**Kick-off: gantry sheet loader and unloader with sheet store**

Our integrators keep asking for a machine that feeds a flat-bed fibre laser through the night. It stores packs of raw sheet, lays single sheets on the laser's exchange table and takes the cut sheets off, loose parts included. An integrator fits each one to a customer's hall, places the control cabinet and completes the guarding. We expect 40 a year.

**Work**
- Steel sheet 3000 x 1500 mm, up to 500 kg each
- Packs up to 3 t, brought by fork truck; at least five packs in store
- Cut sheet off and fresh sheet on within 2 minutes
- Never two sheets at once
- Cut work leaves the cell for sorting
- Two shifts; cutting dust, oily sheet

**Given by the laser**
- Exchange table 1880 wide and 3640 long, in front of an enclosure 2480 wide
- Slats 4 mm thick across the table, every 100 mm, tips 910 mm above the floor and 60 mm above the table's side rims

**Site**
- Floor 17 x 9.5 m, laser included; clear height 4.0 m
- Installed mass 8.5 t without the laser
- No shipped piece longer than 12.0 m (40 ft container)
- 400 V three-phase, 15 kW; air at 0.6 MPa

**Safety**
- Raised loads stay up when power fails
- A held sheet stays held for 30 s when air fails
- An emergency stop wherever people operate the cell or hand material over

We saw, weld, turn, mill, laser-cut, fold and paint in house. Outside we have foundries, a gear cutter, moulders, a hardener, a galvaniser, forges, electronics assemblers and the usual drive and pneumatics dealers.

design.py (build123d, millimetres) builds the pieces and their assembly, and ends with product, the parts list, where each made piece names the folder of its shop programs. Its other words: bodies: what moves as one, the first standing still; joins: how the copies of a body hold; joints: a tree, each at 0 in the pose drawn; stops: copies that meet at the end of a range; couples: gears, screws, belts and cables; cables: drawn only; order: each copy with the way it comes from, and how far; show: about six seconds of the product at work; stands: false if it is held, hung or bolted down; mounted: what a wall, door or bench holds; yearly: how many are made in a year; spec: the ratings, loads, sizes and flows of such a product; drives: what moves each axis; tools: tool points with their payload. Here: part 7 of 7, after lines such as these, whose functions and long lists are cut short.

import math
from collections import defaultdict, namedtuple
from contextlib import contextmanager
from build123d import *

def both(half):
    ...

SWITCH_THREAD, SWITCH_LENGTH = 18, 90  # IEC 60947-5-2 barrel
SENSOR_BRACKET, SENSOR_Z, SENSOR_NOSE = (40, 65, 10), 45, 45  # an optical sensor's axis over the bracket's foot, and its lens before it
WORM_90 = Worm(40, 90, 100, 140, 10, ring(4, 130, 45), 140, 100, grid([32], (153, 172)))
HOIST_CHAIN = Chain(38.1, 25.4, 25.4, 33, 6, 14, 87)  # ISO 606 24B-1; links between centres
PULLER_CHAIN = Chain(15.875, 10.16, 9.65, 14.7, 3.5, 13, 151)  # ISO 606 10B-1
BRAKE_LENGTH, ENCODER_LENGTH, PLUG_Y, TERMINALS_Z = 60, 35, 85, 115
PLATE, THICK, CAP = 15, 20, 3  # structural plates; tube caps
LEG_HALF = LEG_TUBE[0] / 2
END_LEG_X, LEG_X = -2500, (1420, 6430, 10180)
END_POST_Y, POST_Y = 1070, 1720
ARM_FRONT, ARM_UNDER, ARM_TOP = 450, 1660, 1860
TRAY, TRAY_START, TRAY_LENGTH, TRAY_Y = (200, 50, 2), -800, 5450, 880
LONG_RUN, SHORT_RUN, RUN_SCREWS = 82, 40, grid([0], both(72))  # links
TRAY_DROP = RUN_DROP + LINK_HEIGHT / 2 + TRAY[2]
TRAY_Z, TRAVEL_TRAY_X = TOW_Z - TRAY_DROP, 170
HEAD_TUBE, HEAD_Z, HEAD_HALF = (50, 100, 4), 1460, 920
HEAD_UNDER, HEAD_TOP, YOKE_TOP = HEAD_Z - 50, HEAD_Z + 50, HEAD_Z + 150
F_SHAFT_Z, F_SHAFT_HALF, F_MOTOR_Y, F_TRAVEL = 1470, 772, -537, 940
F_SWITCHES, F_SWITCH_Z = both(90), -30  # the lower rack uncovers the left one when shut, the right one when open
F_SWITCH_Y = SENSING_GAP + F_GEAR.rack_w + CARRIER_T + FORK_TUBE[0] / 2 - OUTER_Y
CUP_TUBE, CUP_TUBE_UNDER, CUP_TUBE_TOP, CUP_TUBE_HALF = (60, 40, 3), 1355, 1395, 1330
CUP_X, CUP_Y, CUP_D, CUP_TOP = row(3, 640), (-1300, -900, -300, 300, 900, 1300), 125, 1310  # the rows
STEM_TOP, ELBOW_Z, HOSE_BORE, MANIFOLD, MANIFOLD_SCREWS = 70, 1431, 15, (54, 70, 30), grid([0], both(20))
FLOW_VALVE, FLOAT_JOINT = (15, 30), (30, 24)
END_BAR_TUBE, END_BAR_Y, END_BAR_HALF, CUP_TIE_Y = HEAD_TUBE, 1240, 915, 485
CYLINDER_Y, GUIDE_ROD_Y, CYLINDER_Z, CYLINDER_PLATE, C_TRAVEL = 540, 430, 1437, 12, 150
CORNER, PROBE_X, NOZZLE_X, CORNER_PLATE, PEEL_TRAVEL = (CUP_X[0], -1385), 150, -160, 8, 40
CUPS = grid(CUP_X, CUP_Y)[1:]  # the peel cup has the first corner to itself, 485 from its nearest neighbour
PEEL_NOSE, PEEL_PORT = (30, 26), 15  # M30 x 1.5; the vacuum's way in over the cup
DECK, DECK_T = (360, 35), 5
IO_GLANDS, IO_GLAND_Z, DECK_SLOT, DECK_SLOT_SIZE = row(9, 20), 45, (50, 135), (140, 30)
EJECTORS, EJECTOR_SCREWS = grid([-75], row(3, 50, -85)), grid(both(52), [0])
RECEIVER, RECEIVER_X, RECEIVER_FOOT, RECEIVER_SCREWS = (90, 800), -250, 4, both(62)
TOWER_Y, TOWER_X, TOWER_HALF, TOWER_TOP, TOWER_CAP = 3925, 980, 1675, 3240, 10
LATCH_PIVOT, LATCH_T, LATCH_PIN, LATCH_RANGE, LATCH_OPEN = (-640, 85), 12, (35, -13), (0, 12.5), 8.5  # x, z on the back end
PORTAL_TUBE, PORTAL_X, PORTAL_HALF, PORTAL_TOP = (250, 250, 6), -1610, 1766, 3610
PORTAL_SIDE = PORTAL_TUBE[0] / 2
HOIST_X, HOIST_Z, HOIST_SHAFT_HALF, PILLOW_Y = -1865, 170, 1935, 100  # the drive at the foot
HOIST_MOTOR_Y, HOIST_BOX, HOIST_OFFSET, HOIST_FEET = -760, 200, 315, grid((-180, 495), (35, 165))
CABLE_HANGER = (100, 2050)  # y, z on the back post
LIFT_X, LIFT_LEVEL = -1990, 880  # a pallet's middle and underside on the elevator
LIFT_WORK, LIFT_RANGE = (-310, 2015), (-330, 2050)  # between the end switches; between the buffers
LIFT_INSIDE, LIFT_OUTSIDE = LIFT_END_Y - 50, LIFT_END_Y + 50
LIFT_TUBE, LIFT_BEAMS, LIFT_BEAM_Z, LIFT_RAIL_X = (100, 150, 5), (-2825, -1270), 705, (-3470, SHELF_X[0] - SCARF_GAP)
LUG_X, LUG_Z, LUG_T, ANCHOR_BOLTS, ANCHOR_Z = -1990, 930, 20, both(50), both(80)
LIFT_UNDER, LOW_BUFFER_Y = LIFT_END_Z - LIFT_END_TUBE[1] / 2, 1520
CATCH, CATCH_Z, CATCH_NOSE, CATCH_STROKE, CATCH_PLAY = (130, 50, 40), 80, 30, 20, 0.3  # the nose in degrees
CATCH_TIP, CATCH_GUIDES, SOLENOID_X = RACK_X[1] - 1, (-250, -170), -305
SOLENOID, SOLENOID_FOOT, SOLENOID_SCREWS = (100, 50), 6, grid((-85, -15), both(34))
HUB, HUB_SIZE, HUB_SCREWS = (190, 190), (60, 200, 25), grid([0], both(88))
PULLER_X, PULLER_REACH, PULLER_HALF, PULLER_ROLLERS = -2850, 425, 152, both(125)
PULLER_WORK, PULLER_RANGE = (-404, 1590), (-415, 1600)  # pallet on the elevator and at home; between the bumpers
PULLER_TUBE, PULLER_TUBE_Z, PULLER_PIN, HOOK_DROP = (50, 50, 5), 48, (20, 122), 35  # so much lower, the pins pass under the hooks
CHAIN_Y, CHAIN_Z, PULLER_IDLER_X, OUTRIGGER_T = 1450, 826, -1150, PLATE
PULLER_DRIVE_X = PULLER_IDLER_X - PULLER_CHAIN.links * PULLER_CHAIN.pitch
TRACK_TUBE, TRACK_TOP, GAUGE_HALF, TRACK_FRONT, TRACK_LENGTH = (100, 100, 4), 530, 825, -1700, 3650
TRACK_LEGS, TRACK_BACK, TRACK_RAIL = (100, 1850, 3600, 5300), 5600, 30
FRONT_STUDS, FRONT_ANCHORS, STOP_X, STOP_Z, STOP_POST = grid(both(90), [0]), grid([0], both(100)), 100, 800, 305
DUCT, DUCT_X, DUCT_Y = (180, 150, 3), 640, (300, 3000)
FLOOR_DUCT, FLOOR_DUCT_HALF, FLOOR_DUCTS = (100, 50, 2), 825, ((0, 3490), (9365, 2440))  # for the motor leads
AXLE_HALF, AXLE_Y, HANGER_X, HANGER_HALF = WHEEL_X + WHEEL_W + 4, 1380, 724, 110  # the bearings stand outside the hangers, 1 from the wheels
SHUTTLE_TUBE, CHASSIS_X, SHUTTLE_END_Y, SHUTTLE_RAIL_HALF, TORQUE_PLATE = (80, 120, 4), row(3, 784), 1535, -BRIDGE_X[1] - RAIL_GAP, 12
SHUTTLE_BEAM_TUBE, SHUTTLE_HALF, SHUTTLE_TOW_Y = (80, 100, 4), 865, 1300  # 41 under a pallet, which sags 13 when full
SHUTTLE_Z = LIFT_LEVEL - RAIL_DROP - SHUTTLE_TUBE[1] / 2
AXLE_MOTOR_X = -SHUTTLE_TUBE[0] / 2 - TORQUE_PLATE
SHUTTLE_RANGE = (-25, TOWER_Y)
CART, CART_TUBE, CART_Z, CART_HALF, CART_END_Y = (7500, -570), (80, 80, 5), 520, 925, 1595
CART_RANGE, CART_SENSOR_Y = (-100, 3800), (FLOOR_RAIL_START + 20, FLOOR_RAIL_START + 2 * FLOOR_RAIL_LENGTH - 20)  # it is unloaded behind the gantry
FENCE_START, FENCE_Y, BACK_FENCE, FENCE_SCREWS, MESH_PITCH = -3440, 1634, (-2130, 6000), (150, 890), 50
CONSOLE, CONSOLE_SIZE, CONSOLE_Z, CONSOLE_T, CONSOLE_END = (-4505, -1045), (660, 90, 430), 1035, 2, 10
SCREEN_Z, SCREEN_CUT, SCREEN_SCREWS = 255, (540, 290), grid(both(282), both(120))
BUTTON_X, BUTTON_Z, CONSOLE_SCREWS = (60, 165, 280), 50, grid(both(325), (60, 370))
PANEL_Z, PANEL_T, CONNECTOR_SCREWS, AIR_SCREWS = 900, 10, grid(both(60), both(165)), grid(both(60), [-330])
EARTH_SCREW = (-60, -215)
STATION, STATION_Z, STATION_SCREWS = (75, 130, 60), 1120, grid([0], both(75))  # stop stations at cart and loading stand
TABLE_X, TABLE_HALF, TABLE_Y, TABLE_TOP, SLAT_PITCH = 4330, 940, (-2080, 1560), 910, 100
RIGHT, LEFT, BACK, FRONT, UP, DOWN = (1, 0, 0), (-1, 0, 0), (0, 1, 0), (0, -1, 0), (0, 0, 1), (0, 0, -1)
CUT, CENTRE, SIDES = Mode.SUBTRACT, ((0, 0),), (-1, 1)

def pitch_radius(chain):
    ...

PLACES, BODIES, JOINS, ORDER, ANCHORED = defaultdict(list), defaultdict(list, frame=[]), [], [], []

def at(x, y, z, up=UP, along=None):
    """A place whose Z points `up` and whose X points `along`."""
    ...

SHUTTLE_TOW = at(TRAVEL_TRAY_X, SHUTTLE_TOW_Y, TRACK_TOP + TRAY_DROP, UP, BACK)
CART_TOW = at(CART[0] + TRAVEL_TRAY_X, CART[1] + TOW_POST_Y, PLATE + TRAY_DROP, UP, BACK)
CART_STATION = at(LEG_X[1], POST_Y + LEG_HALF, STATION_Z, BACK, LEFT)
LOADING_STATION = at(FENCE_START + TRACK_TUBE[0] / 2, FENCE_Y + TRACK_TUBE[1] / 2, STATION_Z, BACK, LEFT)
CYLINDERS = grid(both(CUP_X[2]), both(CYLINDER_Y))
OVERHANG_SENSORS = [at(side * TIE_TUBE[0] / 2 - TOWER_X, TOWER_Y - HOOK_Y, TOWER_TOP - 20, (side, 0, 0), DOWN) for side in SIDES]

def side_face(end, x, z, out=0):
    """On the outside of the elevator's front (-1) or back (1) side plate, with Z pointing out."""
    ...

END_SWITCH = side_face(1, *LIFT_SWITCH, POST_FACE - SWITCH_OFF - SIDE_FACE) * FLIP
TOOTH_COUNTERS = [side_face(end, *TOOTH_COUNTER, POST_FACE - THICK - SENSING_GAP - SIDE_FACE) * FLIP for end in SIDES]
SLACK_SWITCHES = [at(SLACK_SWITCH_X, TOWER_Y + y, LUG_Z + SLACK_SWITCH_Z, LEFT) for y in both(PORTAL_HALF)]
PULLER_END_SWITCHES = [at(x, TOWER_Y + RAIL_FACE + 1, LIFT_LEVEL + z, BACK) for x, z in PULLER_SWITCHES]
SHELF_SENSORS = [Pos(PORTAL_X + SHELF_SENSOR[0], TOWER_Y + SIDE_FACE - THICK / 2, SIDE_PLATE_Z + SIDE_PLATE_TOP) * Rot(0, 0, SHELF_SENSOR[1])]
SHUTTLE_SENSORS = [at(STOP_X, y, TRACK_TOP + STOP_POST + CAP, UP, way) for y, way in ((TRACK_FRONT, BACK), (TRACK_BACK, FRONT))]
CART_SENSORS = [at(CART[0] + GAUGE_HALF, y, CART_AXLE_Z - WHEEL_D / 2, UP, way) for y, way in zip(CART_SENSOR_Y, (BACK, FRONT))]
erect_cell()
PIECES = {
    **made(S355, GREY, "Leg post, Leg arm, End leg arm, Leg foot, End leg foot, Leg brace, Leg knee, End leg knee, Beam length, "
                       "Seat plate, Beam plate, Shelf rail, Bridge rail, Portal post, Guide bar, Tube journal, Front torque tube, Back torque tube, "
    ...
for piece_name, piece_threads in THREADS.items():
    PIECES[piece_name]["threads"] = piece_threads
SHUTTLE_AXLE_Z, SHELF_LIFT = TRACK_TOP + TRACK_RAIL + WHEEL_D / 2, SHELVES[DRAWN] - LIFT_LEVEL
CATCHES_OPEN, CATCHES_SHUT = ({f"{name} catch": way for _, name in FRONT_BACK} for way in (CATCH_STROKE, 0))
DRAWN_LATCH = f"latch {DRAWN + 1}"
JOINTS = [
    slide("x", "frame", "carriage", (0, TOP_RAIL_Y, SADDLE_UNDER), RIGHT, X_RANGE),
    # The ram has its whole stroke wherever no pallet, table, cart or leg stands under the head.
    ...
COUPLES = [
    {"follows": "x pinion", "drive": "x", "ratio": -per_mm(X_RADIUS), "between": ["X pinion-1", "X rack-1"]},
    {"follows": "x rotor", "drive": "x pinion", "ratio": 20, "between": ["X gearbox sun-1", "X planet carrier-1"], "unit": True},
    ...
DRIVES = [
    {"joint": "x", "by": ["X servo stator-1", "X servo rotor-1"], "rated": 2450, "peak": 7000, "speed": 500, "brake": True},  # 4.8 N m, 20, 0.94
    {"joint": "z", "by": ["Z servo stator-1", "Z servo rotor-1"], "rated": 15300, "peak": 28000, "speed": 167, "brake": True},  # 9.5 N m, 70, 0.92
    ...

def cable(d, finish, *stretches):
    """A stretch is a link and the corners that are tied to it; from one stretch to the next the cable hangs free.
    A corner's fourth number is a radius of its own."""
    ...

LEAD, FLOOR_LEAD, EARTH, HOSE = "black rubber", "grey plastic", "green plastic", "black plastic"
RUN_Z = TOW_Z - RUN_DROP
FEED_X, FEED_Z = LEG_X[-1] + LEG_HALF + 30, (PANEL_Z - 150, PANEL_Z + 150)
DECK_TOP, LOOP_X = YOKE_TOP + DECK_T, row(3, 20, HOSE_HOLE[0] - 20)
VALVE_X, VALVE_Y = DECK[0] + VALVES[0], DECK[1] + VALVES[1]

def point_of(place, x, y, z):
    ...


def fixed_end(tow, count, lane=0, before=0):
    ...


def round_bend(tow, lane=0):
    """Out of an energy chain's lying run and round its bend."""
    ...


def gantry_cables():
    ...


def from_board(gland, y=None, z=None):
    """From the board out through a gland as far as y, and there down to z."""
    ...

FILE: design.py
def head_cables():
    slot, switch_z, port_z, corner_z = DECK[1] + DECK_SLOT[1], HEAD_Z + F_SWITCH_Z, CUP_TUBE_TOP + 17, CUP_TUBE_TOP + CORNER_PLATE

    def from_valves(x, z, lane, level):
        """Out of the valve block's front, round the deck's edge and back to the yoke."""
        return (x, VALVE_Y - 35, z), (x, VALVE_Y - 70 - z + DECK_TOP, z), (x, VALVE_Y - 70 - z + DECK_TOP, level), (x, lane, level)

    def to_corner(k, y, x, top):
        lane, low, high = CUP_X[0] - 38 - 10 * k, CUP_TUBE_TOP - 15, corner_z + 130 + 10 * k
        return ("cup frame", (lane - 60, y, low), (lane, y, low), (lane, 70 - END_BAR_Y, low), (lane, 70 - END_BAR_Y, high),
                (CORNER[0] + x, CORNER[1], high), (CORNER[0] + x, CORNER[1], corner_z + top))

    lines = [
        cable(5, LEAD, ("ram", *from_board(3, slot, 1590), (300, 135, 1590), (-720, 135, 1590)), to_corner(0, 135, PROBE_X, 60)),
        *[cable(5, LEAD, ("ram", *from_board(gland, slot, z), (448, 80, z), (448, -610, z), (x + 65, -610, z), (x + 35, -610, switch_z),
                          (x, -610, switch_z), (x, F_SWITCH_Y + SWITCH_LENGTH, switch_z))) for gland, x, z in zip((4, 5), F_SWITCHES, (1420, 1440))],
        cable(8, LEAD, ("ram", *from_board(7, 100), (490, 0, 1660), (490, VALVE_Y, 1660), (VALVE_X + 53, VALVE_Y, 1660))),
        cable(5, LEAD, ("ram", *from_board(8, slot, 1590), (560, slot, 1590), (560, CYLINDER_Y - 25, 1590), (CUP_X[2] - 48, CYLINDER_Y - 25, 1590))),
    ]
    rod_port = (CORNER[0] - 19, CORNER[1], corner_z + 9)
    for k, (x, top, *port) in enumerate(((-55, 9, rod_port), (NOZZLE_X, 25)), 1):  # peel cylinder and nozzle
        lane = -125 - 10 * k
        lines.append(cable(6, HOSE, ("ram", *from_valves(VALVE_X - 15 * k - 10, DECK_TOP + 20, lane, 1590), (-720, lane, 1590)),
                           (*to_corner(k, lane, x, top), *port)))
    for k, (x, y) in enumerate(CYLINDERS):
        lane, side = -135 - 10 * (y < 0), math.copysign(1, x)
        for z, level, port in ((DECK_TOP + 14, 1565, CYLINDER_Z + C_TRAVEL + 46), (DECK_TOP + 24, 1555, CYLINDER_Z + 10)):
            lines.append(cable(8, HOSE, ("ram", *from_valves(VALVE_X + 12 * k, z, lane, level), (side * 540, lane, level),
                                         (side * 540, y, level), (side * 540, y, port), (x - side * 48, y, port))))
    for k, ((x, y), tube_x) in enumerate(zip([(DECK[0] + u, DECK[1] + v) for u, v in EJECTORS], CUP_X)):
        top, over, side = DECK_TOP + 70, DECK_TOP + 115 + 10 * k, 1 if tube_x > 0 else -1
        lines.append(cable(6, HOSE, ("ram", (VALVE_X - 53, VALVE_Y + 15 - 15 * k, top - 15), (x - 30, VALVE_Y + 15 - 15 * k, top - 15),
                                     (x - 30, VALVE_Y + 15 - 15 * k, over), (x - 30, y, over), (x - 30, y, top))))
        pilot = ((VALVE_X - 54, VALVE_Y + 15 - 15 * k), (x - 67, VALVE_Y + 15 - 15 * k), (x - 67, y), (x - 43, y))
        lines.append(cable(4, HOSE, ("ram", *[(*corner, DECK_TOP + 17 + 5 * k) for corner in pilot])))
        lines.append(cable(5, LEAD, ("ram", *from_board(2 - k, 150), (x - 5, 110, over + 20 - 20 * k), (x - 5, y, over + 20 - 20 * k), (x - 5, y, top))))
        across = [(tube_x + 60, y, DECK_TOP + 20)] if side > 0 else [(525, y, DECK_TOP + 20), (525, y, 1580), (tube_x - 100, y, 1580)]
        lines.append(cable(8, HOSE, ("ram", (x + 43, y, DECK_TOP + 20), *across),
                           ("cup frame", (tube_x + side * 100, 0, port_z), (tube_x + side * MANIFOLD[0] / 2, 0, port_z))))
    for x, y in CUPS:
        end, low, lane = math.copysign(1, y), CUP_TUBE_TOP + 5, x + (0, -20, 20)[CUP_Y[3:].index(abs(y))]
        lines.append(cable(8, HOSE, ("cup frame", (lane, end * MANIFOLD[1] / 2, low), (lane, y - end * 170, low), (x, y - end * 110, ELBOW_Z),
                                     (x, y - end * FLOW_VALVE[1], ELBOW_Z))
                           if abs(y) != CUP_Y[4] else
                           ("cup frame", (lane, end * MANIFOLD[1] / 2, low), (lane, y + end * 30, low), (x - 65, y + end * 140, low),
                            (x, y + end * 140, ELBOW_Z), (x, y + end * FLOW_VALVE[1], ELBOW_Z))))
    lines += [cable(8, HOSE, ("cup frame", (left + MANIFOLD[0] / 2, 20, low), (right - MANIFOLD[0] / 2, 20, low))) for left, right in zip(CUP_X, CUP_X[1:])]
    lane, nose, level = RECEIVER_X - 80, -RECEIVER[1] / 2, HEAD_TOP - RECEIVER_FOOT - RECEIVER[0] / 2
    lines.append(cable(8, HOSE, ("ram", *from_valves(VALVE_X + 48, DECK_TOP + 14, -165, 1565), (lane, -165, 1565), (lane, nose - 60, level),
                                 (RECEIVER_X, nose - 60, level), (RECEIVER_X, nose, level))))
    lane = CUP_X[0] + 20
    lines.append(cable(6, HOSE, ("cup frame", (lane, -MANIFOLD[1] / 2, low), (lane, -1000, low), (lane + 50, -1100, low), (lane + 50, -1200, 1370), (lane + 50, -1290, 1370)),
                       ("peel cup", (CORNER[0] + 50, CORNER[1], CUP_TOP + PEEL_PORT), (CORNER[0] + 8, CORNER[1], CUP_TOP + PEEL_PORT))))
    return lines


def elevator_cables():
    """From the hub to the switches, sensor and solenoids; those to the front end run along the inner lift beam."""
    hub_x, hub_y, hub_z = point_of(side_face(1, *HUB), 0, 0, HUB_SIZE[2] / 2)
    under, beam_x, (bottom, top) = LIFT_UNDER - 24, LIFT_BEAMS[1] - 60, (hub_z + z for z in both(HUB_SIZE[1] / 2 - 22))

    def into(face, lead=30):
        return [point_of(face, 0, 0, SWITCH_LENGTH + out) for out in (lead, 0)]

    def below(end, x, *onward):
        lanes = [TOWER_Y + side * (LIFT_INSIDE - 25) for side in (1, end)]
        across = [(beam_x, y, under) for y in lanes] * (end < 0)
        return [(hub_x, hub_y, bottom), (hub_x, hub_y, under), (hub_x, lanes[0], under), *across, (x, lanes[1], under), *onward]

    def outside(end, *ending):
        x, y = ending[0][:2]
        return below(end, x, (x, y, under), *ending)

    sensor = into(SHELF_SENSORS[0] * at(SENSOR_NOSE, 0, SENSOR_Z, LEFT), 18)
    runs = [below(1, END_SWITCH.position.X, *into(END_SWITCH)), *[outside(1, *into(face)) for face in PULLER_END_SWITCHES],
            [(hub_x, hub_y, top), (hub_x, hub_y, top + 60), (*sensor[0][:2], top + 140), *sensor]]
    for end, counter, slack in zip(SIDES, TOOTH_COUNTERS, SLACK_SWITCHES):
        solenoid = [point_of(side_face(end, SOLENOID_X, CATCH_Z), -SOLENOID[0] - out, 0, SOLENOID[1] / 2) for out in (40, 0)]
        runs += [below(end, counter.position.X, *into(counter)), outside(end, *into(slack)), outside(end, *solenoid)]
    return [cable(5, LEAD, ("elevator", *run)) for run in runs]


def floor_cables():
    box_x, box_y, (duct_y, cart_y) = TOWER_X + LEG_HALF + 26, TOWER_Y - TOWER_HALF, (y for _, y in FLOOR_DUCTS)

    def from_tower(k, d, y, *onward):
        """Down from the tower's connector box, and along the floor to y."""
        x, start = box_x + 14 * (k % 7), box_y - 40 * (k // 7)
        return ("frame", (x, start, FEED_Z[0]), (x, start, d / 2), (x, y, d / 2), *onward)

    def through_duct(k, d, lane):
        (x, y), inside = FLOOR_DUCTS[k], PLATE + FLOOR_DUCT[2] + d / 2
        return [(x + side * (FLOOR_DUCT_HALF + out), y + lane, z) for side, out, z in ((1, 70, d / 2), (1, 15, inside), (-1, 15, inside), (-1, 70, d / 2))]

    def under_tower(k, d, lane, *onward):
        return from_tower(k, d, duct_y + lane, *through_duct(0, d, lane), *onward)

    def from_last_leg(d, lane, *onward):
        x = FEED_X + 55 + lane
        return ("frame", (x, POST_Y - 65, FEED_Z[0]), (x, POST_Y - 65, d / 2), (x, cart_y + lane, d / 2), *through_duct(1, d, lane), *onward)

    def past_fence(k, d, side, *onward):
        lane, z, inside = DUCT_X - side, d / 2, PLATE + DUCT[2] + d / 2
        way = [(lane, DUCT_Y[1] + 200 + side, z), (lane, DUCT_Y[1] + 30, inside), (lane, DUCT_Y[0] - 30, inside), (lane, 180 + side, z),
               (300 + side, 180 + side, z), (300 + side, 1400 + side, z), (-2750 - side, 1400 + side, z)]
        return cable(d, FLOOR_LEAD, from_tower(k, d, way[0][1], *way, *onward))

    def to_console(k, d, side, *onward):
        (x, y), z = CONSOLE, d / 2
        return past_fence(k, d, side, (x + 220 - side, y + 300, z), (x + 220 - side, y + side, z), (x, y + side, z),
                          *[(x + u, y + v, CONSOLE_Z + w) for u, v, w in onward])

    def to_station(plate, drop):
        return [point_of(plate, 0, -STATION[1] / 2 - down, PANEL_T + STATION[2] / 2) for down in (drop, 0)]

    def to_sensor(bracket, z):
        x, y, top = point_of(bracket, SENSOR_NOSE - SWITCH_LENGTH - 30, 0, SENSOR_Z)
        return (x + 60, y, z), (x, y, z), (x, y, top), point_of(bracket, SENSOR_NOSE - SWITCH_LENGTH, 0, SENSOR_Z)

    def travelling(k, d, lane, out, *onward):
        """Up the back portal post and over its peg, from where it hangs in a loop."""
        x = PORTAL_X + PORTAL_SIDE + out
        return cable(d, FLOOR_LEAD, under_tower(k, d, lane, (lane - 1250, duct_y + lane, d / 2), (lane - 1250, post_y + 50, d / 2), (x, post_y + 50, 250),
                                                (x, post_y + 50, peg_top), (x, post_y - 50, peg_top), (x, post_y - 50, peg_top - 130)), ("elevator", *onward))

    def over_shaft(k, d, lane, x, *onward):
        y = duct_y + lane
        return cable(d, FLOOR_LEAD, under_tower(k, d, lane, (HOIST_X + 200, y, d / 2), (HOIST_X + 200, y, 315), (x, y, 315), *onward))

    hoist_x, post_y, beam_y = HOIST_X - HOIST_OFFSET, TOWER_Y + PORTAL_HALF + CABLE_HANGER[0], TOWER_Y + LIFT_OUTSIDE + 10
    screen, earth_z, peg_top, under = SCREEN_Z - SCREEN_CUT[1] / 2 + 1, PANEL_Z + EARTH_SCREW[1], CABLE_HANGER[1] + 22, LIFT_UNDER - 8
    terminals_x, terminals_y, under_shuttle = AXLE_MOTOR_X - WORM_90.width / 2 - TERMINALS_Z, 215 - AXLE_Y, SHUTTLE_Z - SHUTTLE_TUBE[1] / 2 - 17
    hub_x, hub_y, hub_z = point_of(side_face(1, *HUB), HUB_SIZE[0] / 2, 0, HUB_SIZE[2] / 2)
    tray_x, shuttle_z, cart_x, cart_z = TRAVEL_TRAY_X, TRACK_TOP + TRAY_DROP, CART[0] + TRAVEL_TRAY_X, PLATE + TRAY_DROP
    track_x, track_z, over = GAUGE_HALF - 65, TRACK_TOP - TRACK_TUBE[1] - 8, TRAY[1] + 12
    leg_x, lane_y, arm_z = LEG_X[1] + LEG_HALF + 90, TRAY_Y + 80, ARM_TOP - 20
    return [
        *[cable(4, EARTH, ("frame", *[(x + LEG_HALF + PANEL_T + out, y + EARTH_SCREW[0], z) for out, z in ((25, FEED_Z[0]), (25, earth_z), (6, earth_z))]))
          for x, y in ((LEG_X[-1], POST_Y), (TOWER_X, box_y))],
        to_console(0, 10, -6, (0, -6, screen)),
        to_console(1, 6, 6, (0, 6, BUTTON_Z), (50, 32, BUTTON_Z), (BUTTON_X[2], 32, BUTTON_Z), (BUTTON_X[2], 5, BUTTON_Z)),
        *[cable(4, FLOOR_LEAD, ("frame", *[(CONSOLE[0] + x, CONSOLE[1] - 5, CONSOLE_Z + z) for z in (screen, BUTTON_Z + 10)])) for x in BUTTON_X[:2]],
        past_fence(7, 8, 20, (FENCE_START + 300, FENCE_Y + 90, 4), *to_station(LOADING_STATION, 950)),
        cable(8, FLOOR_LEAD, ("frame", (FEED_X + 20, POST_Y, FEED_Z[1]), (FEED_X + 20, POST_Y, arm_z), (FEED_X + 20, lane_y, arm_z), (FEED_X + 20, lane_y, RUN_Z),
                              (leg_x + 200, lane_y, RUN_Z), (leg_x + 100, lane_y, TRAY_Z + over), (leg_x, lane_y, TRAY_Z + over), (leg_x, lane_y + 100, TRAY_Z + over),
                              (leg_x - 80, lane_y + 100, arm_z), (leg_x - 80, POST_Y + 140, arm_z), (leg_x - 80, POST_Y + 140, STATION_Z - 110), *to_station(CART_STATION, 45))),
        over_shaft(2, 22, -25, hoist_x + 70),
        over_shaft(3, 12, -5, hoist_x + 200, (hoist_x + 200, 3780, 315), (hoist_x + 200, 3780, HOIST_Z), (hoist_x + 130, 3780, HOIST_Z)),
        travelling(4, 14, 12, 20, (-1300, beam_y + 80, under - 120), (-1300, beam_y + 80, under), (-1300, beam_y - 120, under), (-2500, beam_y - 120, under),
                   (-2650, beam_y + 15, under), (-2650, beam_y + 15, 800), (-2850, beam_y + 40, 800),
                   (PULLER_DRIVE_X + 110, beam_y + 40, 800), (PULLER_DRIVE_X + 110, beam_y + 40, 1005), (PULLER_DRIVE_X - 18, beam_y + 40, 1005)),
        travelling(5, 12, 28, 45, (-1330, beam_y + 80, under - 120), (-1330, beam_y + 80, under), (-1330, hub_y, hub_z - 100), (-1330, hub_y, hub_z), (hub_x, hub_y, hub_z)),
        cable(14, FLOOR_LEAD, from_tower(6, 14, 3800, (tray_x + 180, 3800, 7), (tray_x + 180, 3800, TRACK_TOP + over), (tray_x, 3800, TRACK_TOP + over),
                                         *[fixed_end(SHUTTLE_TOW, SHORT_RUN, 0, before) for before in (150, 0)]),
              ("shuttle", *round_bend(SHUTTLE_TOW), (tray_x, SHUTTLE_TOW_Y + 140, shuttle_z), *[(x, y, under_shuttle) for x, y in (
                  (tray_x, SHUTTLE_TOW_Y + 140), (-310, SHUTTLE_TOW_Y + 140), (-310, terminals_y), (terminals_x, terminals_y))])),
        cable(14, FLOOR_LEAD, from_last_leg(14, 0, (cart_x + 250, cart_y, 7), (cart_x + 130, cart_y, PLATE + over), (cart_x, cart_y, PLATE + over),
                                            *[fixed_end(CART_TOW, SHORT_RUN, 0, before) for before in (2200, 0)]),
              ("parts cart", *round_bend(CART_TOW), *[(x, CART[1] + terminals_y, z) for x, z in (
                  (cart_x, cart_z), (cart_x, 420), (CART[0] - 330, 420), (CART[0] - 330, 240), (CART[0] + terminals_x, 240))])),
        *[cable(5, FLOOR_LEAD, from_tower(k, 5, y, (track_x, y, 2.5), (track_x, y, track_z), (track_x, turn, track_z), (STOP_X + 60, turn, track_z),
                                          (STOP_X + 60, turn, TRACK_TOP + 10), *to_sensor(bracket, TRACK_TOP + 10)))
          for k, y, turn, bracket in zip((8, 9), (1980, 2000), (TRACK_FRONT + 70, TRACK_BACK - 70), SHUTTLE_SENSORS)],
        *[cable(5, FLOOR_LEAD, from_last_leg(5, end * 15, *[(CART[0] + GAUGE_HALF + 85, y, 2.5) for y in (cart_y + end * 15, sensor_y + end * 75)], *to_sensor(bracket, 2.5)[1:]))
          for end, sensor_y, bracket in zip(SIDES, CART_SENSOR_Y, CART_SENSORS)],
        *[cable(5, FLOOR_LEAD, ("frame", (box_x, box_y + 60 + lane, FEED_Z[1]), (box_x, box_y + 60 + lane, TOWER_TOP - 40), (box_x, box_y + 160 + lane, TOWER_TOP + 5),
                                (x + 300, box_y + 160 + lane, TOWER_TOP + 5), (x + 100, y, z + 40), (x, y, z + 40), (x, y, z)))
          for lane, bracket in zip((0, 6), OVERHANG_SENSORS) for x, y, z in [point_of(bracket, SENSOR_NOSE - SWITCH_LENGTH, 0, SENSOR_Z)]],
    ]


def chain_run(chain, load, frame, wheel, start, axis, way):
    """The pitch line along which a chain pulls its load toward the sprocket."""
    onto_teeth = Vector(start) + Vector(way) * ((Vector(axis) - Vector(start)).dot(Vector(way)) - 2 * pitch_radius(chain))
    return {"d": round(chain.roller / 3), "finish": "blackened steel", "through": [[load, start, way], [frame, tuple(onto_teeth), way], [wheel, axis, way]]}


# The cabinet (isolator, PLC, safety controller, two servo drives, five inverters) stands apart. Its leads plug into both connector boxes,
# on the last leg and on the tower; each box has one socket for the motors, one for encoders and network, and one for 24 V and the stop circuit.
# Rails: 400 V three-phase with earth, 32 A, from the isolator; 24 V 30 A from the cabinet's supply; air 0.6 MPa from the air unit.
#   X servo and brake      servo drive 15 A peak, brake output 24 V 1 A    4G1.5 + 2 x 1, d 12, by tray, carrier and terminal box
#   Z servo and brake      servo drive 24 A peak, brake output 24 V 1.2 A  4G2.5 + 2 x 1, d 12, the same way
#   X and Z encoders       the drives' feedback inputs                     screened pairs, d 8, the same way
#   X and Z end switches   PLC inputs                                      3 x 0.34, d 5, to the terminal box, then in the control cable
#   fork motor and brake   inverter 4 A peak, brake contactor              7G1.5, d 10, on through the loop in the cover
#   head board             24 V, fused 2 A; 8 PLC inputs, 7 PLC outputs    control cable 25 x 0.25, d 10, the same way
#   head sensors           the board's inputs                              d 5: three vacuum switches, probe, two fork switches, reed switches
#   valve block            the board's outputs                             8 x 0.34, d 8: three zones, cup frame up and down, peel cylinder, nozzle
#   hoist motor and brake  inverter 25 A peak, brake contactor             4G4 + 2 x 1.5 and the encoder's pairs, in steel conduits d 22 and d 12
#   puller, shuttle, cart  an inverter 4 A peak and a brake contactor each screened PUR hybrid cables with encoder pairs, d 14
#   elevator's hub         24 V; 12 inputs, 2 safe outputs of 8 A          3 x 1.5 + 16 x 0.34, d 12, hanging beside the puller's cable
#   two catch solenoids    the hub's outputs, and an input each            d 5; off at standstill, on a stop, a slack chain or overspeed
#   elevator's switches    the hub's inputs                                d 5: its end switch, two slack-chain switches, two tooth counters,
#                                                                          the puller's two end switches, the sensor for a taken shelf
#   overhang sensors       safe inputs                                     d 5: hoist and shuttle stand until every pallet is home or on the elevator
#   parking sensors        analogue and switching inputs                   d 5: two for the shuttle, two for the cart; they are the end switches too
#   touch panel, buttons   24 V 2 A and the PLC's network                  d 10 up the console's pole; d 4 to each button
#   three stop buttons     two channels each of the safety controller      console d 6; stations at loading stand and cart d 8, with acknowledge
# A stop cuts all drives, drops all brakes and both catches, and centres the cup frame's valve; the vacuum stays on. The site's gates and
# light curtains have safe inputs of their own. The elevator sets down on its catches at each shelf before a pallet is moved.
# All cables and the hose in the three energy chains are chain types, rated for a moving radius of 7.5 diameters.
# Each drive has its breaker in the cabinet. Earth: a core to each motor, the terminal strip's rail on the carriage, and a lead
# from each connector box to a screw of its own on gantry and tower.
# Air: air unit, hose d 12, valve block; the receiver, behind its check valve, backs the three zone valves.
#   three zone valves      at rest they feed the ejectors, d 6; switched, they pilot the release valves, d 4, and the sheet is let go
#   vacuum                 ejector, manifold, six cups, all d 8 but the peel cup's d 6. A cup that is off the sheet shuts its own flow valve; the manifolds are
#                          linked, so two ejectors stand in for the third
#   cup frame              d 8 to both ends of four cylinders. Without current the 5/3 valve vents both lines, and the pilot check valves hold
#   peel, blow             d 6 to the peel cylinder's rod side and to the nozzle
# Oil: lubricator, line d 4, a drip over each lift pinion.
# The cables are drawn without their ties
CABLES = gantry_cables() + head_cables() + elevator_cables() + floor_cables() + [
    chain_run(HOIST_CHAIN, "elevator", "frame", "hoist shaft", (HOIST_X - pitch_radius(HOIST_CHAIN), TOWER_Y - PORTAL_HALF, LUG_Z),
              (HOIST_X, TOWER_Y - PORTAL_HALF, HOIST_Z), DOWN),
    chain_run(PULLER_CHAIN, "puller", "elevator", "puller shaft", (PULLER_X, TOWER_Y - CHAIN_Y, CHAIN_Z + pitch_radius(PULLER_CHAIN)),
              (PULLER_DRIVE_X, TOWER_Y - CHAIN_Y, CHAIN_Z), LEFT),
]

SHOW = [
    {"move": {"z": -125, **CATCHES_OPEN}, "seconds": 0.3},
    {"move": {"cups": C_TRAVEL, "elevator": SHELF_LIFT - HOOK_DROP}, "seconds": 0.8},  # cups onto the raw stack
    {"move": {"peel": PEEL_TRAVEL, "z": 0, "cups": 0, "puller": PULLER_WORK[1]}, "seconds": 0.6},
    {"move": {"x": TABLE_X, "peel": 0, "elevator": SHELF_LIFT, DRAWN_LATCH: LATCH_OPEN, "cart": -CART[1]}, "seconds": 1.2},  # to the laser
    {"move": {"z": -355, **CATCHES_SHUT}, "seconds": 0.5},  # tines below the slats' tips; the elevator docks
    {"move": {"forks": F_TRAVEL, "puller": PULLER_WORK[0], "pallet": -LIFT_X}, "seconds": 0.8},
    {"move": {"z": 0}, "seconds": 0.4},
    {"move": {"x": CART[0], "shuttle": TOWER_Y}, "seconds": 1.1},  # cut parts to the cart
    {"move": {"z": -575}, "seconds": 0.5},
    {"move": {"forks": 0}, "seconds": 0.6},
    {"move": {"z": 0, "cart": CART_RANGE[1]}, "seconds": 1},  # the cart leaves the cell
]

product = {
    "name": "Gantry sheet loader and unloader with storage tower",
    "yearly": 40,  # an estimate: such cells are built to order
    "pieces": PIECES,
    "bodies": BODIES,
    "joins": JOINS,
    "joints": JOINTS,
    "stops": [
        {"joint": "pallet", "at": 0, "between": ["Pallet end-7", "Bumper-12"]},
        *[{"joint": joint, "at": end, "between": pair} for joint, travel, *pairs in (
            ("elevator", LIFT_RANGE, ["Buffer striker-1", "Buffer-3"], ["Lift side plate-1", "Buffer-4"]),
            ("puller", PULLER_RANGE, ["Puller end-1", "Bumper-21"], ["Puller lug-1", "Bumper-23"]),
            ("shuttle", SHUTTLE_RANGE, ["Shuttle end-1", "Buffer-7"], ["Shuttle end-2", "Buffer-8"]),
            ("cart", CART_RANGE, ["Rail wheel-5", "Wheel chock-1"], ["Rail wheel-7", "Wheel chock-2"])) for end, pair in zip(travel, pairs)],
    ],
    "couples": COUPLES,
    "drives": DRIVES,
    "tools": [{"on": "Cup tube-2", "at": (0, 0, CUP_TOP - 30), "payload_kg": 500},
              {"on": "Lift rail-1", "at": (LIFT_X, TOWER_Y, LIFT_LEVEL), "payload_kg": 3200},
              {"on": "Shuttle rail-1", "at": (0, 0, LIFT_LEVEL), "payload_kg": 3000},
              {"on": "Cart bar-1", "at": (*CART, CART_Z), "payload_kg": 3000}],
    "cables": CABLES,
    "order": ORDER,
    "show": SHOW,
    "stands": False,
    "mounted": ANCHORED,
    "spec": {"grams": 8500000, "volts": 400, "watts": 15000,
             "flows": [{"of": "air", "bar": -0.6, "in": (0, CUP_Y[3], CUP_TOP - 14), "out": (0, CUP_Y[3] - 18, ELBOW_Z), "bore": 3.5}]},
}
